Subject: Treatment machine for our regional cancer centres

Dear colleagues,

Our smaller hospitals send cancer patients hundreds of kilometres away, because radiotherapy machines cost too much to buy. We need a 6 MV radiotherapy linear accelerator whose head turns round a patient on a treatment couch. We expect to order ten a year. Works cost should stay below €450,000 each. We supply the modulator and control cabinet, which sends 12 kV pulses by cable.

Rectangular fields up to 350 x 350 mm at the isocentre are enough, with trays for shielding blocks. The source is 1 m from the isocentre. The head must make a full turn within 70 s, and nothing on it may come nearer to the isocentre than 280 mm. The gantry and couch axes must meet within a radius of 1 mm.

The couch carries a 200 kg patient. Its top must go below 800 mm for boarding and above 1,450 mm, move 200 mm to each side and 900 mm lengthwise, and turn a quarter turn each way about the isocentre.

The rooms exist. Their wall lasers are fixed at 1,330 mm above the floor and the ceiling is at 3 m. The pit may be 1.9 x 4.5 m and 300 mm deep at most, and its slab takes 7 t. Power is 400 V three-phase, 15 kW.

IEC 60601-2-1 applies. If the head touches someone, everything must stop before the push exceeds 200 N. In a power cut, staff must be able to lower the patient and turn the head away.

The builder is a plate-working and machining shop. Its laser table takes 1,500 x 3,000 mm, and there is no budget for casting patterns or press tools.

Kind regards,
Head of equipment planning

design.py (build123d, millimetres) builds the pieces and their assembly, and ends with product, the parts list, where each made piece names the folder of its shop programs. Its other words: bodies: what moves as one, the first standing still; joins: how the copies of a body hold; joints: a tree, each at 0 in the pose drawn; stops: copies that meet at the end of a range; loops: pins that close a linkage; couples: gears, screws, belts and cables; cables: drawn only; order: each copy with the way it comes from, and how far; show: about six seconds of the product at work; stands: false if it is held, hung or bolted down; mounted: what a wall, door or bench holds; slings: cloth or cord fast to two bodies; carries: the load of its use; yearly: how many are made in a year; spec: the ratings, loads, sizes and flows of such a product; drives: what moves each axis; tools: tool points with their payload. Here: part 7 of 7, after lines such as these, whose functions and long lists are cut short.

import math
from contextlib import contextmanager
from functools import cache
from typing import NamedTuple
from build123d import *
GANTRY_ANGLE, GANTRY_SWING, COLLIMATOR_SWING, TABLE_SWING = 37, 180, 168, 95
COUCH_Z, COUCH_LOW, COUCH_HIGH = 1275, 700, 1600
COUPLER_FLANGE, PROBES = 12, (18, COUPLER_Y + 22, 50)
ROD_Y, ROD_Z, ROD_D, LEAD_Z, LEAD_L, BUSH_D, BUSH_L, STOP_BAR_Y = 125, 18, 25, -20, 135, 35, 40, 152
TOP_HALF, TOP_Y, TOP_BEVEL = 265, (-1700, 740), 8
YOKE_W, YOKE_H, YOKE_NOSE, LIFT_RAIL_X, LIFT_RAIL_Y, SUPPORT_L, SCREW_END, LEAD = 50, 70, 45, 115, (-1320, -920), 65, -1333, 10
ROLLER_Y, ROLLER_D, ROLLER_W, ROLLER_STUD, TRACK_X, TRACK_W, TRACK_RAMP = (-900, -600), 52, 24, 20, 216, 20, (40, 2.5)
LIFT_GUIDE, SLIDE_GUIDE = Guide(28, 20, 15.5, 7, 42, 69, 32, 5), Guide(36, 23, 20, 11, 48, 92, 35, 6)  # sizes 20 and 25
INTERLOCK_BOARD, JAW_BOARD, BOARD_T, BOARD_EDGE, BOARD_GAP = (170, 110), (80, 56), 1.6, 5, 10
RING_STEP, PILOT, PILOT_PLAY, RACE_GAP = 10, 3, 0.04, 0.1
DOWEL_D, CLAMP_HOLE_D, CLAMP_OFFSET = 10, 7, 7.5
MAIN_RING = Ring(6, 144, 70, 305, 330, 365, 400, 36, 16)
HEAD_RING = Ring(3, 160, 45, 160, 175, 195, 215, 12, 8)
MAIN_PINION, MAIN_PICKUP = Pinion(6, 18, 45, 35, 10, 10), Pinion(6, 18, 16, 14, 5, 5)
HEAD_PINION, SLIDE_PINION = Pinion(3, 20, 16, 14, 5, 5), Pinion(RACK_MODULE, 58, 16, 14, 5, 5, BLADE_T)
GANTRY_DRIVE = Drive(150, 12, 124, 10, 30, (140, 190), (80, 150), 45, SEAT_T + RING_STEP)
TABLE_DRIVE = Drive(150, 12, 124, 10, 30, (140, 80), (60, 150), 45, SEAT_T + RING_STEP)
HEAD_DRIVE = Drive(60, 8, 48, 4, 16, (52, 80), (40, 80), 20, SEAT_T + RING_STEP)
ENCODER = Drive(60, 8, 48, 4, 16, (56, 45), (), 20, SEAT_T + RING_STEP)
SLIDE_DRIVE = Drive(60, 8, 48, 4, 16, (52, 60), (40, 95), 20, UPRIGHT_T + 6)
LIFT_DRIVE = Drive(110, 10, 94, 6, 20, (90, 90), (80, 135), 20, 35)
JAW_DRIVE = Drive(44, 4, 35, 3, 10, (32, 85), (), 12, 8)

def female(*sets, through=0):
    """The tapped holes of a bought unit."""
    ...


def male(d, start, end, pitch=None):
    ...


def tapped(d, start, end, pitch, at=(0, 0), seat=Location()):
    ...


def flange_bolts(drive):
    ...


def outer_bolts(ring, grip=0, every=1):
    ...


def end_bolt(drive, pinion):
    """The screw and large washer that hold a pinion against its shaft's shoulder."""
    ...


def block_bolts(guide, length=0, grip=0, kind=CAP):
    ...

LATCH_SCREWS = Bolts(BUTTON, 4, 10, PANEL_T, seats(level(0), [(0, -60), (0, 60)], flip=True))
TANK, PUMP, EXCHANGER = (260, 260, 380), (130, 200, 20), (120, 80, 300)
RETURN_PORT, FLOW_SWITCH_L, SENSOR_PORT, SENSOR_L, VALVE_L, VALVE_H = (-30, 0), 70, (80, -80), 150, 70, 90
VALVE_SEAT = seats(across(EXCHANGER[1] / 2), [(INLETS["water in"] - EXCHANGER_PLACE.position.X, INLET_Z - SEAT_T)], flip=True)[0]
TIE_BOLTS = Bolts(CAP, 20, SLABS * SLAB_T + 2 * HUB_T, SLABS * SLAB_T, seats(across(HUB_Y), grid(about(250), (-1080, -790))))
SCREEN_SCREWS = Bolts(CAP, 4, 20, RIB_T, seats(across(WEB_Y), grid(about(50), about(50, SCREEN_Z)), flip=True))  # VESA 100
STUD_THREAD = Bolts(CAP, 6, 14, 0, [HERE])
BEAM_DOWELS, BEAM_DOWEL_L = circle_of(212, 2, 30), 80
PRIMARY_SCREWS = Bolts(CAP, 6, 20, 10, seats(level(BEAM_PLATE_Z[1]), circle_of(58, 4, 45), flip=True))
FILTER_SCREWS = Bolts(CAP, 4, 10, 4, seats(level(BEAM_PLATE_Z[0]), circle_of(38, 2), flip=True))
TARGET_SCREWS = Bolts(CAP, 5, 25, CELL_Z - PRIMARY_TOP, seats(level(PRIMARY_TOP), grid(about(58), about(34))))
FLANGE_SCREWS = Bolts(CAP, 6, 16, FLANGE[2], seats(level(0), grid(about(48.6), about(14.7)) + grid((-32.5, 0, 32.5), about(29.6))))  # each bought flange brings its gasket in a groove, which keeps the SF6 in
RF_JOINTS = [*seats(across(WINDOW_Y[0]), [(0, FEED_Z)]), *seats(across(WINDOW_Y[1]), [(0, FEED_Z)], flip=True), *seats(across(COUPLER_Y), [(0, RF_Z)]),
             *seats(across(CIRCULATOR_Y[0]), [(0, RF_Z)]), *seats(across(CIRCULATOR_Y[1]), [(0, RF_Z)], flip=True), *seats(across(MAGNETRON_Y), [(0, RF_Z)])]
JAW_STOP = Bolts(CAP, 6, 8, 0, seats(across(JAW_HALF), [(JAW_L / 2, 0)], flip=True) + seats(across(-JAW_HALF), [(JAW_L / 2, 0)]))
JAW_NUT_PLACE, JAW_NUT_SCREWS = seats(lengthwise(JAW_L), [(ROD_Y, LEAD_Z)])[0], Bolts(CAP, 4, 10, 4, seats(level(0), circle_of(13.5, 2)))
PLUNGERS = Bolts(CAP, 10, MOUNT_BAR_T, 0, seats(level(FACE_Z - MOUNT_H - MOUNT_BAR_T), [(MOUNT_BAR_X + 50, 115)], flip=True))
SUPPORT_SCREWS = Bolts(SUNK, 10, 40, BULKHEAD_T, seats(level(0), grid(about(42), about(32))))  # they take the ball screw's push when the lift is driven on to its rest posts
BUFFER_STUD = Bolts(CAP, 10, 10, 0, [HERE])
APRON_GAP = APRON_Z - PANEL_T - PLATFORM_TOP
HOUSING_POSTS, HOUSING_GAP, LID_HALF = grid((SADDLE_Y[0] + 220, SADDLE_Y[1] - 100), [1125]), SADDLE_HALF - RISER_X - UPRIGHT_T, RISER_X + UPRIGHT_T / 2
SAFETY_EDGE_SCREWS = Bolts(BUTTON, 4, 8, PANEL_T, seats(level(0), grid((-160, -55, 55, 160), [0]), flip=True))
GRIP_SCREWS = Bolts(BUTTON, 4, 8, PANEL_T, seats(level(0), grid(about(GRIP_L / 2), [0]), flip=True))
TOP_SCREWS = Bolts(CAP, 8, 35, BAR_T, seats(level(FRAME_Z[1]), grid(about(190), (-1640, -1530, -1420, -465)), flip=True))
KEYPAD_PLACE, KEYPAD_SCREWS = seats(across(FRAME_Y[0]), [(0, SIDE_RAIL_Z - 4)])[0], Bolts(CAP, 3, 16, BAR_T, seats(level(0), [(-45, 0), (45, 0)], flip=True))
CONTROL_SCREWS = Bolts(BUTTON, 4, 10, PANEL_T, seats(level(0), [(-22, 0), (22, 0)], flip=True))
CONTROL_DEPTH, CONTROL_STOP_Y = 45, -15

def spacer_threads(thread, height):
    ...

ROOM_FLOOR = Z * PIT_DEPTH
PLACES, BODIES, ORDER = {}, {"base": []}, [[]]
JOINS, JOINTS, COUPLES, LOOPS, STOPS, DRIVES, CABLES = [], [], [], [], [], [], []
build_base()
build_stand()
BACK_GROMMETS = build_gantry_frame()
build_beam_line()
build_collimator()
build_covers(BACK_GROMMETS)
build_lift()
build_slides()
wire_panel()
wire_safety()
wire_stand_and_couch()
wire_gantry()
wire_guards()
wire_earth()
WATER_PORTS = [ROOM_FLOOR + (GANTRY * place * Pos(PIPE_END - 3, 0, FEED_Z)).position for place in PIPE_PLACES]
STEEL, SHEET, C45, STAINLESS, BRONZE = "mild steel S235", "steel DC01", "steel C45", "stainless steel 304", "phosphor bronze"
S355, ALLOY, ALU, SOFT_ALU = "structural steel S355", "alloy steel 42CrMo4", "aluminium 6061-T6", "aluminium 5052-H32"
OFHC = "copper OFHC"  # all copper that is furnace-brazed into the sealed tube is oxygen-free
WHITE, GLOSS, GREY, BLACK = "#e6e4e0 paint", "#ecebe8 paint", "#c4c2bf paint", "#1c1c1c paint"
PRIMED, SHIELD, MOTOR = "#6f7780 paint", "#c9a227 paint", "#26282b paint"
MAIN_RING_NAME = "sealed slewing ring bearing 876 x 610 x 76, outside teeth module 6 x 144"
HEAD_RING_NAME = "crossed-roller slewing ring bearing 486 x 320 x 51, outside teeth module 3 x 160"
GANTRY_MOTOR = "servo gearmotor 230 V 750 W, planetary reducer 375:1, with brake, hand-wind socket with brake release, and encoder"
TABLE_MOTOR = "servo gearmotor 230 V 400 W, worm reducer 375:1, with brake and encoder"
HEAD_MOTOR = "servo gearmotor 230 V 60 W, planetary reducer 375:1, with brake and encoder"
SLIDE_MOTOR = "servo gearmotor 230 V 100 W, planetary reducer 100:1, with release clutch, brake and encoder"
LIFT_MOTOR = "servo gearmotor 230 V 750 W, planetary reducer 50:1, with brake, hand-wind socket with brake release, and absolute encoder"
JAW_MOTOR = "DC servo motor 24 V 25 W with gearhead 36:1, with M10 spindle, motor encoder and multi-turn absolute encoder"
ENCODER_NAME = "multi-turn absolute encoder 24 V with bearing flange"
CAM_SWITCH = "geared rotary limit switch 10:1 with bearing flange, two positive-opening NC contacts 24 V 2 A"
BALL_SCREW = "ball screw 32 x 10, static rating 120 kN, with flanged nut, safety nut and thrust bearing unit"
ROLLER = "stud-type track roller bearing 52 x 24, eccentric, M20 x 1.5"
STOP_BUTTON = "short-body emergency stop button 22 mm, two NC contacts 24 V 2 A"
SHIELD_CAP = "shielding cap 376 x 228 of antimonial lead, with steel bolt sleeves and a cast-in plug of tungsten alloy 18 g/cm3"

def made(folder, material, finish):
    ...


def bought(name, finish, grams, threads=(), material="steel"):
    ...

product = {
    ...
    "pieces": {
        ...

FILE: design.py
        "Disc half left": made("disc_half_left", STEEL, GREY),
        "Centre dish": made("centre_dish", SOFT_ALU, GREY),
        "Rim seal strip": made("rim_seal_strip", STAINLESS, "stainless steel"),
        "Floor plate front": made("floor_plate_front", STEEL, WHITE),
        "Floor plate middle": made("floor_plate_middle", STEEL, WHITE),
        "Floor plate rear": made("floor_plate_rear", STEEL, WHITE),
        "Stand foot": made("stand_foot", STEEL, WHITE),
        "Stand wall": made("stand_wall", STEEL, PRIMED),
        "Stand gusset": made("stand_gusset", STEEL, PRIMED),
        "Corner post": made("corner_post", STEEL, WHITE),
        "Front panel": made("front_panel", SHEET, WHITE),
        "Side door": made("side_door", SHEET, WHITE),
        "Rear door": made("rear_door", SHEET, WHITE),
        "Crank tube": made("crank_tube", STEEL, WHITE),
        "Inlet panel": made("inlet_panel", STEEL, WHITE),
        "Roof": made("roof", SHEET, WHITE),
        "Electrics panel": made("electrics_panel", STEEL, "zinc steel"),
        "Interlock board": made("interlock_board", "FR4", "green plastic"),
        "Jaw board": made("jaw_board", "FR4", "green plastic"),
        "Main pinion": made("main_pinion", C45, "blackened steel"),
        "Pickup pinion": made("pickup_pinion", "acetal (POM)", "white plastic"),
        "Head pinion": made("head_pinion", C45, "blackened steel"),
        "Slide pinion": made("slide_pinion", C45, "blackened steel"),
        "Gantry hub": made("gantry_hub", STEEL, PRIMED),
        "Gantry neck": made("gantry_neck", STEEL, PRIMED),
        "Gantry cheek": made("gantry_cheek", STEEL, PRIMED),
        "Head plate": made("head_plate", STEEL, PRIMED),
        "Head stop": made("head_stop", STEEL, PRIMED),
        "Microwave shelf": made("microwave_shelf", STEEL, PRIMED),
        "Screen web": made("screen_web", STEEL, PRIMED),
        "Outrigger": made("outrigger", STEEL, PRIMED),
        "Rim bracket": made("rim_bracket", STEEL, PRIMED),
        "Cable bar": made("cable_bar", STEEL, PRIMED),
        "Cable reel": made("cable_reel", STEEL, PRIMED),
        "Reel flange": made("reel_flange", STEEL, PRIMED),
        "Reel cheek": made("reel_cheek", STEEL, PRIMED),
        "Band clamp": made("band_clamp", "PA12", "white plastic"),
        "Cover post": made("cover_post", STEEL, PRIMED),
        "Counterweight slab": made("counterweight_slab", STEEL, PRIMED),
        "Trim weight": made("trim_weight", STEEL, PRIMED),
        "Dome": made("dome", "ABS", GLOSS),
        "Hood": made("hood", "ABS", GLOSS),
        "Chin": made("chin", "ABS", GLOSS),
        "Throat arch": made("throat_arch", "ABS", GLOSS),
        "Throat": made("throat", "ABS", GLOSS),
        "Throat strap": made("throat_strap", "ABS", "white plastic"),
        "Tail": made("tail", "ABS", GLOSS),
        "Side cover right": made("side_cover_right", "ABS", GLOSS),
        "Side cover left": made("side_cover_left", "ABS", GLOSS),
        "Cover rim": made("cover_rim", SOFT_ALU, BLACK),
        "Back cover": made("back_cover", SOFT_ALU, WHITE),
        "Waist gasket": made("waist_gasket", "foam", "black rubber"),
        "Head gasket": made("head_gasket", "foam", "black rubber"),
        "Cover block": made("cover_block", "ABS", "white plastic"),
        "Lock block": made("lock_block", ALU, "aluminium"),
        "Chin pad": made("chin_pad", "ABS", "white plastic"),
        "Lower shield": made("lower_shield", STEEL, SHIELD),
        "Beam plate": made("beam_plate", STEEL, "zinc steel"),
        "Middle shield": made("middle_shield", STEEL, SHIELD),
        "Upper shield": bought("shielding ring 376 x 164 x 124 of antimonial lead, with steel bolt sleeves", SHIELD, 118000, material="lead"),
        "Shield cap": bought(SHIELD_CAP, SHIELD, 185000, material="lead"),
        "Back plug": bought(SHIELD_CAP, "steel", 6900, material="tungsten"),
        "Side shield": made("side_shield", STEEL, SHIELD),
        "Primary collimator": bought("primary collimator 150 x 98, 14 degree cone, sintered tungsten alloy 18 g/cm3", "steel", 27800, female(PRIMARY_SCREWS, TARGET_SCREWS, FILTER_SCREWS), "tungsten"),
        "Flattening cone": made("flattening_cone", "copper", "copper"),
        "Target block": made("target_block", OFHC, "copper"),
        "Target cell": made("target_cell", OFHC, "copper"),
        "Tube cell": made("tube_cell", OFHC, "copper"),
        "Feed cell": made("feed_cell", OFHC, "copper"),
        "Upper feed cell": made("upper_feed_cell", OFHC, "copper"),
        "Anode cell": made("anode_cell", OFHC, "copper"),
        "Cooling pipe": made("cooling_pipe", OFHC, "copper"),
        "Water plug": made("water_plug", OFHC, "copper"),
        "Drift tube": made("drift_tube", OFHC, "copper"),
        "Side cavity": made("side_cavity", OFHC, "copper"),
        "Tuning post": made("tuning_post", OFHC, "copper"),
        "Anode plate": made("anode_plate", OFHC, "copper"),
        "Waveguide": made("waveguide", OFHC, "copper"),
        "Magnetron guide": made("magnetron_guide", "copper", "copper"),
        "Guide collar": made("guide_collar", OFHC, "copper"),
        "Guide flange": made("guide_flange", "copper", "copper"),
        "Collimator deck": made("collimator_deck", ALU, "aluminium"),
        "Cable drum": made("cable_drum", "acetal (POM)", "white plastic"),
        "Drum lid": made("drum_lid", "acetal (POM)", "white plastic"),
        "Collimator post": made("collimator_post", ALU, "aluminium"),
        "Jaw wall": made("jaw_wall", ALU, "aluminium"),
        "Jaw rod": made("jaw_rod", "hardened shaft steel", "steel"),
        "Jaw": bought("collimator jaw 300 x 119 x 80, sintered and ground tungsten alloy 18 g/cm3", "steel", 46200, female(JAW_STOP, JAW_NUT_SCREWS.at(JAW_NUT_PLACE)), "tungsten"),
        "Jaw nut": made("jaw_nut", BRONZE, "bronze"),
        "Upper stop bar": made("upper_stop_bar", ALU, "aluminium"),
        "Lower stop bar": made("lower_stop_bar", ALU, "aluminium"),
        "Collimator face": made("collimator_face", SOFT_ALU, "#2c2f2e paint"),
        "Collimator shroud": made("collimator_shroud", SOFT_ALU, "#1f2a36 paint"),
        "Crosshair window": made("crosshair_window", "acrylic", "#a9aca6 plastic"),
        "Accessory rail": made("accessory_rail", ALU, BLACK),
        "Accessory bar": made("accessory_bar", ALU, BLACK),
        "Pedestal plate": made("pedestal_plate", STEEL, PRIMED),
        "Pivot lug": made("pivot_lug", STEEL, PRIMED),
        "Platform lug": made("platform_lug", STEEL, PRIMED),
        "Pivot pin": made("pivot_pin", "hardened shaft steel", "steel"),
        "Pin keeper": made("pin_keeper", STEEL, "zinc steel"),
        "Pivot cap": made("pivot_cap", STEEL, "zinc steel"),
        "Thrust bulkhead": made("thrust_bulkhead", STEEL, PRIMED),
        "Thrust rib": made("thrust_rib", STEEL, PRIMED),
        "Rest post": made("rest_post", STEEL, PRIMED),
        "Scissor arm": made("scissor_arm", S355, PRIMED),
        "Arm bush": made("arm_bush", BRONZE, "bronze"),
        "Tie bar": made("tie_bar", ALLOY, "blackened steel"),
        "Drive yoke": made("drive_yoke", ALLOY, "blackened steel"),
        "Top yoke": made("top_yoke", ALLOY, "blackened steel"),
        "Lift platform": made("lift_platform", STEEL, PRIMED),
        "Lower bellows frame": made("lower_bellows_frame", ALU, "aluminium"),
        "Upper bellows frame": made("upper_bellows_frame", ALU, "aluminium"),
        "Plinth half": made("plinth_half", SHEET, WHITE),
        "Far plinth half": made("far_plinth_half", SHEET, WHITE),
        "Apron": made("apron", SHEET, WHITE),
        "Lateral rack": made("lateral_rack", C45, "steel"),
        "Long rack": made("long_rack", C45, "steel"),
        "Saddle shoe": made("saddle_shoe", S355, "zinc steel"),
        "Cable duct": made("cable_duct", "PA12", "white plastic"),
        "Saddle": made("saddle", ALU, "aluminium"),
        "Saddle rib": made("saddle_rib", ALU, "aluminium"),
        "Long bracket": made("long_bracket", ALU, "aluminium"),
        "Lateral bracket": made("lateral_bracket", ALU, "aluminium"),
        "Saddle upright": made("saddle_upright", ALU, "aluminium"),
        "Saddle bridge": made("saddle_bridge", S355, "zinc steel"),
        "Saddle housing": made("saddle_housing", SHEET, WHITE),
        "Housing side right": made("housing_side_right", SHEET, WHITE),
        "Housing side left": made("housing_side_left", SHEET, WHITE),
        "Housing end": made("housing_end", SHEET, WHITE),
        "Frame plate": made("frame_plate", ALU, "aluminium"),
        "Frame track": made("frame_track", C45, "steel"),
        "Frame side": made("frame_side", ALU, WHITE),
        "Frame strip": made("frame_strip", ALU, "aluminium"),
        "Frame end": made("frame_end", ALU, WHITE),
        "Side rail": made("side_rail", ALU, BLACK),
        "Rail standoff": made("rail_standoff", ALU, BLACK),
        "Couch top": bought("radiotherapy couch top 2440 x 530 x 45, carbon skins on foam, 200 kg, with M8 steel inserts", "#161616 paint", 13000, female(TOP_SCREWS), "carbon fibre"),
        "Limit flag": {"bought": "ISO4026 M16x25"},
        "Tie rod": {"bought": f"ROD M20x{TIE_BOLTS.length}"},
        "Dowel": {"bought": f"ISO2338 {DOWEL_D}x{BEAM_DOWEL_L}"},
        "Tie nut": {"bought": "ISO4032 M20"},
        "Jam nut": {"bought": "ISO4035 M20"},
        "End washer 10": bought("shaft end washer 11 x 45 x 2.5", "steel", 29),
        "End washer 5": bought("shaft end washer 5.5 x 22.5 x 1.25", "steel", 4),

        "Board spacer": bought("hexagon spacer M3 x 10, male and female", "brass", 2, spacer_threads(3, BOARD_GAP), "brass"),
        "Apron spacer": bought("hexagon spacer M5 x 45, male and female", "zinc steel", 32, spacer_threads(5, APRON_GAP)),
        "Housing spacer": bought("hexagon spacer M4 x 50, male and female", "zinc steel", 21, spacer_threads(4, HOUSING_GAP)),
        "Ball stud": bought("ball stud 8 with M6 thread, for push-on covers", "zinc steel", 11, male(6, 0, -STUD_THREAD.length)),
        "Stud grommet": bought("rubber socket grommet for ball stud 8, panel 6, holds 20 N", "black rubber", 2, material="rubber"),
        "Buffer": bought("steel stop pin M10, grade 10.9, with damping sleeve 16 x 30", "black rubber", 30, male(10, 0, -BUFFER_STUD.length)),
        "Cable grommet": bought("rubber cable grommet 50, panel 20", "black rubber", 12, material="rubber"),
        "Earth terminal": bought("brass earth terminal, four ways, for an M6 screw", "brass", 45, material="brass"),
        "Jaw bush": bought("sealed linear ball bushing KH2540, 25 x 35 x 40", "steel", 66),
        "Main ring inner": bought(MAIN_RING_NAME, "steel", 58500),
        "Main ring outer": bought(MAIN_RING_NAME, "steel", 75500, female(outer_bolts(MAIN_RING), through=MAIN_RING.height + PILOT - RING_STEP)),
        "Head ring inner": bought(HEAD_RING_NAME, "steel", 11400),
        "Head ring outer": bought(HEAD_RING_NAME, "steel", 17400, female(outer_bolts(HEAD_RING), through=HEAD_RING.height + PILOT - RING_STEP)),
        "Gantry motor": bought(GANTRY_MOTOR, MOTOR, 19000),
        "Gantry motor shaft": bought(GANTRY_MOTOR, "steel", 1100, female(end_bolt(GANTRY_DRIVE, MAIN_PINION))),
        "Table motor": bought(TABLE_MOTOR, MOTOR, 11000),
        "Table motor shaft": bought(TABLE_MOTOR, "steel", 1100, female(end_bolt(TABLE_DRIVE, MAIN_PINION))),
        "Head motor": bought(HEAD_MOTOR, MOTOR, 1500),
        "Head motor shaft": bought(HEAD_MOTOR, "steel", 160, female(end_bolt(HEAD_DRIVE, HEAD_PINION))),
        "Encoder": bought(ENCODER_NAME, "aluminium", 350, material="aluminium"),
        "Encoder shaft": bought(ENCODER_NAME, "steel", 160, female(end_bolt(ENCODER, HEAD_PINION))),
        "Cam switch": bought(CAM_SWITCH, "yellow paint", 380, material="aluminium"),
        "Cam switch shaft": bought(CAM_SWITCH, "steel", 160, female(end_bolt(ENCODER, MAIN_PICKUP))),
        "Slide motor": bought(SLIDE_MOTOR, MOTOR, 1500),
        "Slide motor shaft": bought(SLIDE_MOTOR, "steel", 130, female(end_bolt(SLIDE_DRIVE, SLIDE_PINION))),
        "Lift motor": bought(LIFT_MOTOR, MOTOR, 6800),
        "Lift motor shaft": bought(LIFT_MOTOR, "steel", 140),
        "Jaw motor": bought(JAW_MOTOR, MOTOR, 380),
        "Jaw motor shaft": bought(JAW_MOTOR, "steel", 100, male(10, JAW_DRIVE.shoulder, LEAD_L)),
        "Screw support": bought(BALL_SCREW, "blackened steel", 4500, female(SUPPORT_SCREWS, flange_bolts(LIFT_DRIVE).at(Pos(0, 0, -SUPPORT_L)))),
        "Ball screw": bought(BALL_SCREW, "steel", 3200),
        "Ball nut": bought(BALL_SCREW, "steel", 950),
        "Safety nut": bought(BALL_SCREW, "steel", 350),
        "Lift rail": bought("linear guide rail size 20 x 400", "steel", 830),
        "Lateral rail": bought("linear guide rail size 25 x 600", "steel", 1920),
        "Long rail": bought("linear guide rail size 25 x 1220", "steel", 3900),
        "Guide block": bought("sealed linear guide block size 20", "steel", 240, female(block_bolts(LIFT_GUIDE), through=8)),
        "Slide block": bought("sealed linear guide block size 25, preloaded, static ratings 52 kN and 566 N m", "steel", 540, female(block_bolts(SLIDE_GUIDE), through=8)),
        "Roller stud": bought(ROLLER, "steel", 200, male(ROLLER_STUD, -19, -40, 1.5)),
        "Support roller": bought(ROLLER, "steel", 260),
        "Roller nut": bought("ISO 8675 thin nut M20 x 1.5", "zinc steel", 36, tapped(ROLLER_STUD, 0, 10, 1.5)),
        "Lateral scale": bought("absolute magnetic scale 10 x 524, self-adhesive", "stainless steel", 35, material=STAINLESS),
        "Long scale": bought("absolute magnetic scale 10 x 1024, self-adhesive", "stainless steel", 70, material=STAINLESS),
        "Read head": bought("read head 24 V for an absolute magnetic scale", "aluminium", 45, material="aluminium"),
        "Bellows": bought("pleated bellows of coated fabric 640 x 836, 270 to 1200 high", "#969594 plastic", 2600, material="fabric"),
        "Stop button": bought(STOP_BUTTON, "#a02c2c plastic", 40, male(22, 0, -12, 1.5), "PA6"),
        "Contact block": bought(STOP_BUTTON, "black plastic", 35, material="PA6"),
        "Button nut": bought("panel nut M22 x 1.5", "nickel", 12, tapped(22, 0, 7, 1.5), "brass"),
        "Door handle": bought("flush door handle 160 x 40", "black plastic", 90, female(LATCH_SCREWS), "PA6"),
        "Saddle handle": bought("bow handle 200, M4", "stainless steel", 150, female(GRIP_SCREWS), STAINLESS),
        "Hand crank": bought("speed crank 405 long with 6 mm hexagon bit", "zinc steel", 240),
        "Crank clip": bought("snap-in tool clip for 8 mm", "black plastic", 1, material="PA6"),
        "Couch keypad": bought("membrane keypad 24 V for the brake release, with brass inserts", "#9a9c9c plastic", 50, female(KEYPAD_SCREWS, through=5), "ABS"),
        "Release key": bought("self-adhesive membrane key 24 V for the brake release", "#9a9c9c plastic", 4, material="PET"),
        "Safety edge": bought("pressure-sensitive safety edge 24 V, 500 x 25 x 30, 8k2, on an aluminium carrier", "#d8d6d2 plastic", 330, female(SAFETY_EDGE_SCREWS), "aluminium"),
        "Collimator guard": bought("pressure-sensitive safety bumper 24 V of skinned polyurethane foam, made to size 670 x 140 x 15, through-wired", "#1f2a36 plastic", 1300, material="foam"),
        "Mount guard": bought("pressure-sensitive safety bumper 24 V of skinned polyurethane foam, made to size 570 x 330 x 15, 8k2", "#1c1c1c plastic", 230, material="foam"),
        "Chin mat": bought("capacitive sensor mat, 3 thick, 16 zones with driven shield, cut to pattern, 0.92 m2", "grey plastic", 410, material="foam"),
        "Dome mat": bought("capacitive sensor mat, 3 thick, 16 zones with driven shield, cut to pattern, 0.66 m2", "grey plastic", 300, material="foam"),
        "Couch control": bought("couch control box 24 V with motion, reset, override and emergency-down keys and enable bar", "white plastic", 260, female(CONTROL_SCREWS) + tapped(22, CONTROL_DEPTH, CONTROL_DEPTH - 16, 1.5, (0, CONTROL_STOP_Y)), "ABS"),
        "Screen": bought("26 inch open-frame monitor 24 V 35 W, VESA 100", "#1b1f6b plastic", 5500, female(SCREEN_SCREWS), "ABS"),
        "Tray plunger": bought("index plunger M10 with pull ring", "blackened steel", 60, male(10, 0, -PLUNGERS.length)),
        "Limit switch": bought("inductive limit switch M12 x 1, 24 V", "nickel", 30, male(12, 0, -45, 1), "brass"),
        "Mains inlet": bought("circular power plug 400 V 28 A, six poles, M20 x 1.5", "nickel", 90, male(20, 0, -14, 1.5), "brass"),
        "Control socket": bought("panel socket, 19 poles, M20 x 1.5", "nickel", 70, male(20, 0, -14, 1.5), "brass"),
        "Pulse socket": bought("coaxial pulse socket 15 kV, M20 x 1.5", "nickel", 120, male(20, 0, -14, 1.5), "brass"),
        "Room socket": bought("keyed panel socket, 12 poles, M20 x 1.5", "nickel", 65, male(20, 0, -14, 1.5), "brass"),
        "Beam socket": bought("keyed panel socket, 2 poles, M20 x 1.5", "nickel", 55, male(20, 0, -14, 1.5), "brass"),
        "Water coupling": bought("bulkhead water coupling DN10, M20 x 1.5", "brass", 90, male(20, 0, -14, 1.5), "brass"),
        "Servo amplifier": bought("servo amplifier 230 V 750 W, 12 A peak, with brake output, torque limit and safe torque off", "dark grey plastic", 1400, material="PC-ABS V0"),
        "Power supply": bought("power supply 230 V to 24 V 20 A with fused outputs", "aluminium", 1500, material="aluminium"),
        "Contactor": bought("contactor 400 V 25 A, four poles and mirror contact, coil 24 V", "grey plastic", 450, material="PA6-GF30 V0"),
        "Breaker": bought("main switch and circuit breaker 400 V 20 A, four poles, with door knob", "white plastic", 480, material="PA6-GF30 V0"),
        "Branch breakers": bought("block of six circuit breakers 230 V 6 A", "white plastic", 750, material="PA6-GF30 V0"),
        "Safety relay": bought("safety relay 24 V, PL e: two pulsed channels, monitored reset, contactor feedback, six force-guided outputs", "yellow plastic", 450, material="PA6-GF30 V0"),
        "Edge relay": bought("safety relay 24 V for an 8k2 safety edge, PL d, two force-guided outputs", "yellow plastic", 180, material="PA6-GF30 V0"),
        "Guard relay": bought("safety relay 24 V for two 8k2 circuits, PL d, 15 ms, with hold-to-run override input, two force-guided outputs", "yellow plastic", 190, material="PA6-GF30 V0"),
        "Proximity unit": bought("evaluation unit 24 V for capacitive sensor mats, 32 zones, self-monitoring, 10 ms, 8k2 output", "aluminium", 250, material="aluminium"),
        "Backup supply": bought("uninterruptible power supply 230 V 1500 VA", "dark grey paint", 15000),
        "Axis controller": bought("motion controller 24 V, ten axes, with encoder and switch inputs", "dark grey plastic", 900, material="PC-ABS V0"),
        "Jaw distributor": bought("passive cable distributor 24 V 16 A, one plug in and six out", "black plastic", 50, material="PA6"),
        "Water tank": bought("stainless tank 24 l with level switch, filled", "stainless steel", 29000, tapped(20, TANK[2], TANK[2] - 18, 1.5, SENSOR_PORT), STAINLESS),
        "Water pump": bought("circulating pump 230 V 370 W, 4 bar, with thermal cut-out", "#2a5a9c paint", 9000),
        "Heat exchanger": bought("brazed plate heat exchanger 10 kW", "stainless steel", 6000, tapped(20, EXCHANGER[2], EXCHANGER[2] - 18, 1.5, RETURN_PORT) + tapped(20, 0, -18, 1.5, seat=VALVE_SEAT), STAINLESS),
        "Flow switch": bought("in-line flow switch 24 V, DN10, M20 x 1.5", "brass", 450, male(20, 0, -14, 1.5), "brass"),
        "Water valve": bought("motorised two-way control valve 24 V, DN10, M20 x 1.5 union", "brass", 900, male(20, 0, -14, 1.5), "brass"),
        "Temperature sensor": bought("screw-in Pt100 temperature sensor 24 V, 150 long, M20 x 1.5", "stainless steel", 160, male(20, 0, -14, 1.5), STAINLESS),
        "Gas bottle": bought("SF6 bottle 3 l with regulator, pressure switch and foot", "#3c7a4a paint", 7000),
        "Pulse transformer": bought("oil-filled pulse transformer 45 kV 110 A with bifilar windings for magnetron and gun", "dark grey paint", 48000),
        "Ion pump": bought("ion pump 2 l/s with weld neck, pinch-off stem, slip-on magnet and 24 V supply", "stainless steel", 2400, material=STAINLESS),
        "Heater supply": bought("filament supply 230 V, regulated outputs 9 V 10 A and 6 V 3 A", "aluminium", 1900, material="aluminium"),
        "Dose unit": bought("two-channel dose electrometer 24 V with beam-off contacts", "aluminium", 1100, material="aluminium"),
        "Target": bought("tungsten disc 14.9 x 1", "steel", 3, material="tungsten"),
        "Electron gun": bought("diode electron gun 20 kV with dispenser cathode, side terminal and copper weld collar", "white plastic", 220, material="copper"),
        "Gun boot": bought("silicone insulating boot 30 kV for a 48 mm gun, with earthed skin", "#a8322a rubber", 55, material="silicone"),
        "Ion chamber": bought("sealed dual transmission ion chamber", "aluminium", 700, material="aluminium"),
        "Field light": bought("field light unit: LED projector 24 V 10 W, film mirror and range projector", "black paint", 450, material="aluminium"),
        "Microwave window": bought("WR-284 alumina window with brazing socket and pumping port", "stainless steel", 2200, female(FLANGE_SCREWS.at(RF_JOINTS[1])), STAINLESS),
        "Flexible guide": bought("WR-284 flexible waveguide 400 long", "black rubber", 1900, material="brass"),
        "Directional coupler": bought("WR-284 dual directional loop coupler 60 dB, 70 long", "brass", 1300, female(FLANGE_SCREWS.at(RF_JOINTS[2]), through=COUPLER_FLANGE), "brass"),
        "Frequency control": bought("AFC unit 24 V for 2998 MHz: phase discriminator and driver for the magnetron's tuner", "aluminium", 600, material="aluminium"),
        "Circulator": bought("WR-284 four-port circulator 3 MW with water loads", "#2a5a9c paint", 19000, female(FLANGE_SCREWS.at(*RF_JOINTS[3:5]))),
        "Magnetron": bought("S-band magnetron 2998 MHz, 2.6 MW peak, with magnet and tuner", "#a8322a paint", 42000, female(FLANGE_SCREWS.at(RF_JOINTS[5]))),
        "Button screw M4x8": {"bought": "ISO7380 M4x8", "finish": "stainless steel"},
        "Button screw M4x10": {"bought": "ISO7380 M4x10", "finish": "stainless steel"},
        "Button screw M4x20": {"bought": "ISO7380 M4x20", "finish": "stainless steel"},
        "Button screw M5x8": {"bought": "ISO7380 M5x8", "finish": "stainless steel"},
        "Button screw M5x12": {"bought": "ISO7380 M5x12", "finish": "stainless steel"},
        "Button screw M5x20": {"bought": "ISO7380 M5x20", "finish": "stainless steel"},
        "Button screw M5x25": {"bought": "ISO7380 M5x25", "finish": "stainless steel"},
        "Cap screw M3x6": {"bought": "ISO4762 M3x6"},
        "Cap screw M3x10": {"bought": "ISO4762 M3x10"},
        "Cap screw M3x16": {"bought": "ISO4762 M3x16"},
        "Cap screw M4x8": {"bought": "ISO4762 M4x8"},
        "Cap screw M4x10": {"bought": "ISO4762 M4x10"},
        "Cap screw M4x12": {"bought": "ISO4762 M4x12"},
        "Cap screw M4x16": {"bought": "ISO4762 M4x16"},
        "Cap screw M4x20": {"bought": "ISO4762 M4x20"},
        "Cap screw M4x35": {"bought": "ISO4762 M4x35"},
        "Cap screw M4x45": {"bought": "ISO4762 M4x45"},
        "Cap screw M5x12": {"bought": "ISO4762 M5x12"},
        "Cap screw M5x16": {"bought": "ISO4762 M5x16"},
        "Cap screw M5x20": {"bought": "ISO4762 M5x20"},
        "Cap screw M5x25": {"bought": "ISO4762 M5x25"},
        "Cap screw M5x30": {"bought": "ISO4762 M5x30"},
        "Cap screw M5x40": {"bought": "ISO4762 M5x40"},
        "Cap screw M6x8": {"bought": "ISO4762 M6x8"},
        "Cap screw M6x12": {"bought": "ISO4762 M6x12"},
        "Cap screw M6x16": {"bought": "ISO4762 M6x16"},
        "Cap screw M6x20": {"bought": "ISO4762 M6x20"},
        "Cap screw M6x25": {"bought": "ISO4762 M6x25"},
        "Cap screw M6x35": {"bought": "ISO4762 M6x35"},
        "Cap screw M8x16": {"bought": "ISO4762 M8x16"},
        "Cap screw M8x20": {"bought": "ISO4762 M8x20"},
        "Cap screw M8x25": {"bought": "ISO4762 M8x25"},
        "Cap screw M8x35": {"bought": "ISO4762 M8x35"},
        "Cap screw M8x50": {"bought": "ISO4762 M8x50"},
        "Cap screw M10x20": {"bought": "ISO4762 M10x20"},
        "Cap screw M10x25": {"bought": "ISO4762 M10x25"},
        "Cap screw M10x30": {"bought": "ISO4762 M10x30"},
        "Cap screw M10x40": {"bought": "ISO4762 M10x40"},
        "Cap screw M12x40": {"bought": "ISO4762 M12x40"},
        "Cap screw M16x40": {"bought": "ISO4762 M16x40"},
        "Cap screw M16x70": {"bought": "ISO4762 M16x70"},
        "Cap screw M16x90": {"bought": "ISO4762 M16x90"},
        "Cap screw M16x110": {"bought": "ISO4762 M16x110"},
        "Cap screw M16x120": {"bought": "ISO4762 M16x120"},
        "Cap screw M16x150": {"bought": "ISO4762 M16x150"},
        "Cap screw M16x180": {"bought": "ISO4762 M16x180"},
        "Cap screw M16x220": {"bought": "ISO4762 M16x220"},
        "Cap screw M20x55": {"bought": "ISO4762 M20x55"},
        "Sunk screw M4x12": {"bought": "ISO10642 M4x12", "finish": "stainless steel"},
        "Sunk screw M5x16": {"bought": "ISO10642 M5x16", "finish": "stainless steel"},
        "Sunk screw M5x20": {"bought": "ISO10642 M5x20", "finish": "stainless steel"},
        "Sunk screw M6x16": {"bought": "ISO10642 M6x16", "finish": "stainless steel"},
        "Sunk screw M6x40": {"bought": "ISO10642 M6x40", "finish": "stainless steel"},
        "Sunk screw M8x25": {"bought": "ISO10642 M8x25", "finish": "stainless steel"},
        "Sunk screw M8x30": {"bought": "ISO10642 M8x30", "finish": "stainless steel"},
        "Sunk screw M10x40": {"bought": "ISO10642 M10x40 10.9", "finish": "blackened steel"},
    },
    "bodies": BODIES,
    "joins": JOINS,
    "joints": JOINTS,
    "stops": STOPS,
    "loops": LOOPS,
    "couples": COUPLES,
    "drives": DRIVES,
    "slings": [["Bellows-1", "turntable", "lift"]],
    "tools": [{"on": "Couch top-1", "at": ROOM_FLOOR + (0, sum(TOP_Y) / 2, COUCH_Z), "payload_kg": 200}],
    "carries": [{"on": ["Couch top-1"], "newtons": 2000}],
    # Rails: 400 V three-phase, 20 A, from the mains inlet to the main breaker; phases and neutral pass contactors 1 and 2 in series, and 6 A branch breakers, to the amplifiers of gantry, turntable and collimator.
    # 230 V through 6 A branch breakers to the pump, the heater supply and the backup supply. The backup supply feeds the 24 V supply and, through two poles of contactors 3 and 4 and 6 A branch breakers, the couch's amplifiers.
    # 24 V, 20 A, fused, to safety relay, edge relay, guard relay, proximity unit, interlock board and controller; the jaws' 24 V, 12 A peak, passes the fourth pole of contactors 3 and 4, and the third stays empty between it and the 230 V.
    # 12 kV pulses from the cabinet's modulator to the pulse transformer, whose bifilar windings also carry the heater supply's 9 V 10 A to the magnetron and 6 V 3 A to the gun.
    # Amplifiers 1 to 6 drive gantry, turntable, lift, lateral, longitudinal and collimator, each by one orange cable for motor, brake and motor encoder.
    # The controller's grey cables reach the three absolute encoders, the slides' two absolute scales, the limit, level and tray switches, temperature sensor, water valve, screen, dose unit,
    # frequency control, couch controls, keypad with both release keys, and jaw boards. The frequency control takes the coupler's two samples by black coax, and drives the magnetron's tuner.
    # The controller's bus runs from amplifier to amplifier. The green and yellow wires earth stand, gantry, pedestal, platform and saddle.
    # Each jaw board drives its motor (24 V, 2.9 A peak) and passes its sensors on; the dose unit reads both chambers and feeds the ion pump.
    # Yellow, stop: two channels run from the safety relay through the room socket to the buttons at the console and on the walls, and on through the edge relay, the guard relay and the couch's three buttons.
    # Its outputs, two for each, drop the contactors (1 and 3; 2 and 4), the amplifiers' torque and brakes, and the beam; it closes again only on a reset key, and only if all four mirror contacts have closed.
    # The gantry's amplifier gets its two through the cam switch. The slides' release clutches keep their 24 V in a stop, so the top can be drawn out by hand.
    # Yellow, guards: the guard relay watches the two touch guards on one circuit, and the proximity unit with both mats on the other; a touch, a near body or a broken lead opens the stop loop.
    # The couch controls' override key and enable bar, hard-wired in their yellow cable, bridge it while both are held; the controller then only creeps back the way it came, with the beam off.
    # The amplifiers' torque limits are set to 1000 N m for the gantry, 500 for the turntable and 80 for the collimator; an axis that reaches its limit or lags stops them all.
    # The controller halves speeds while gantry and couch move together, and blocks the positions in which the couch top would meet the counterweight's nose or the throat.
    # Yellow, beam: two separate chains on the interlock board, each with its own stop output, dose channel, door contact, latch, cable and beam socket; chain A also has water flow and gas pressure.
    # In the cabinet, A holds the modulator's high-voltage contactor and B its trigger; after any trip both stay off until the console's reset is pressed and let go.
    "cables": CABLES,
    "order": ORDER[0],
    "show": [
        {"move": {"gantry": -GANTRY_ANGLE, "lift": -55, "longitudinal": -450, "lateral": 120}, "seconds": 1},
        {"move": {"longitudinal": 0, "lateral": 0, "collimator": 90, "upper jaw 1": 25, "upper jaw 2": 25, "lower jaw 1": -25, "lower jaw 2": -25}, "seconds": 1},
        {"move": {"gantry": GANTRY_SWING - GANTRY_ANGLE}, "seconds": 2, "steady": True},
        {"move": {"lift": 300}, "seconds": 0.8},
        {"move": {"lift": -30}, "seconds": 0.8},
        {"move": {"gantry": -GANTRY_ANGLE - 20, "collimator": 0}, "seconds": 1.6},
        {"move": {"turntable": -45}, "seconds": 1},
    ],
    "stands": False,
    "mounted": ["Base beam-1", "Base beam-2"],  # the grout of the pit holds the edge bars and cross bars too
    "spec": {"grams": 5700000, "volts": 400, "watts": 15000, "flows": [{"of": "water", "bar": 4, "in": WATER_PORTS[0], "out": WATER_PORTS[1], "bore": 4}]},
}
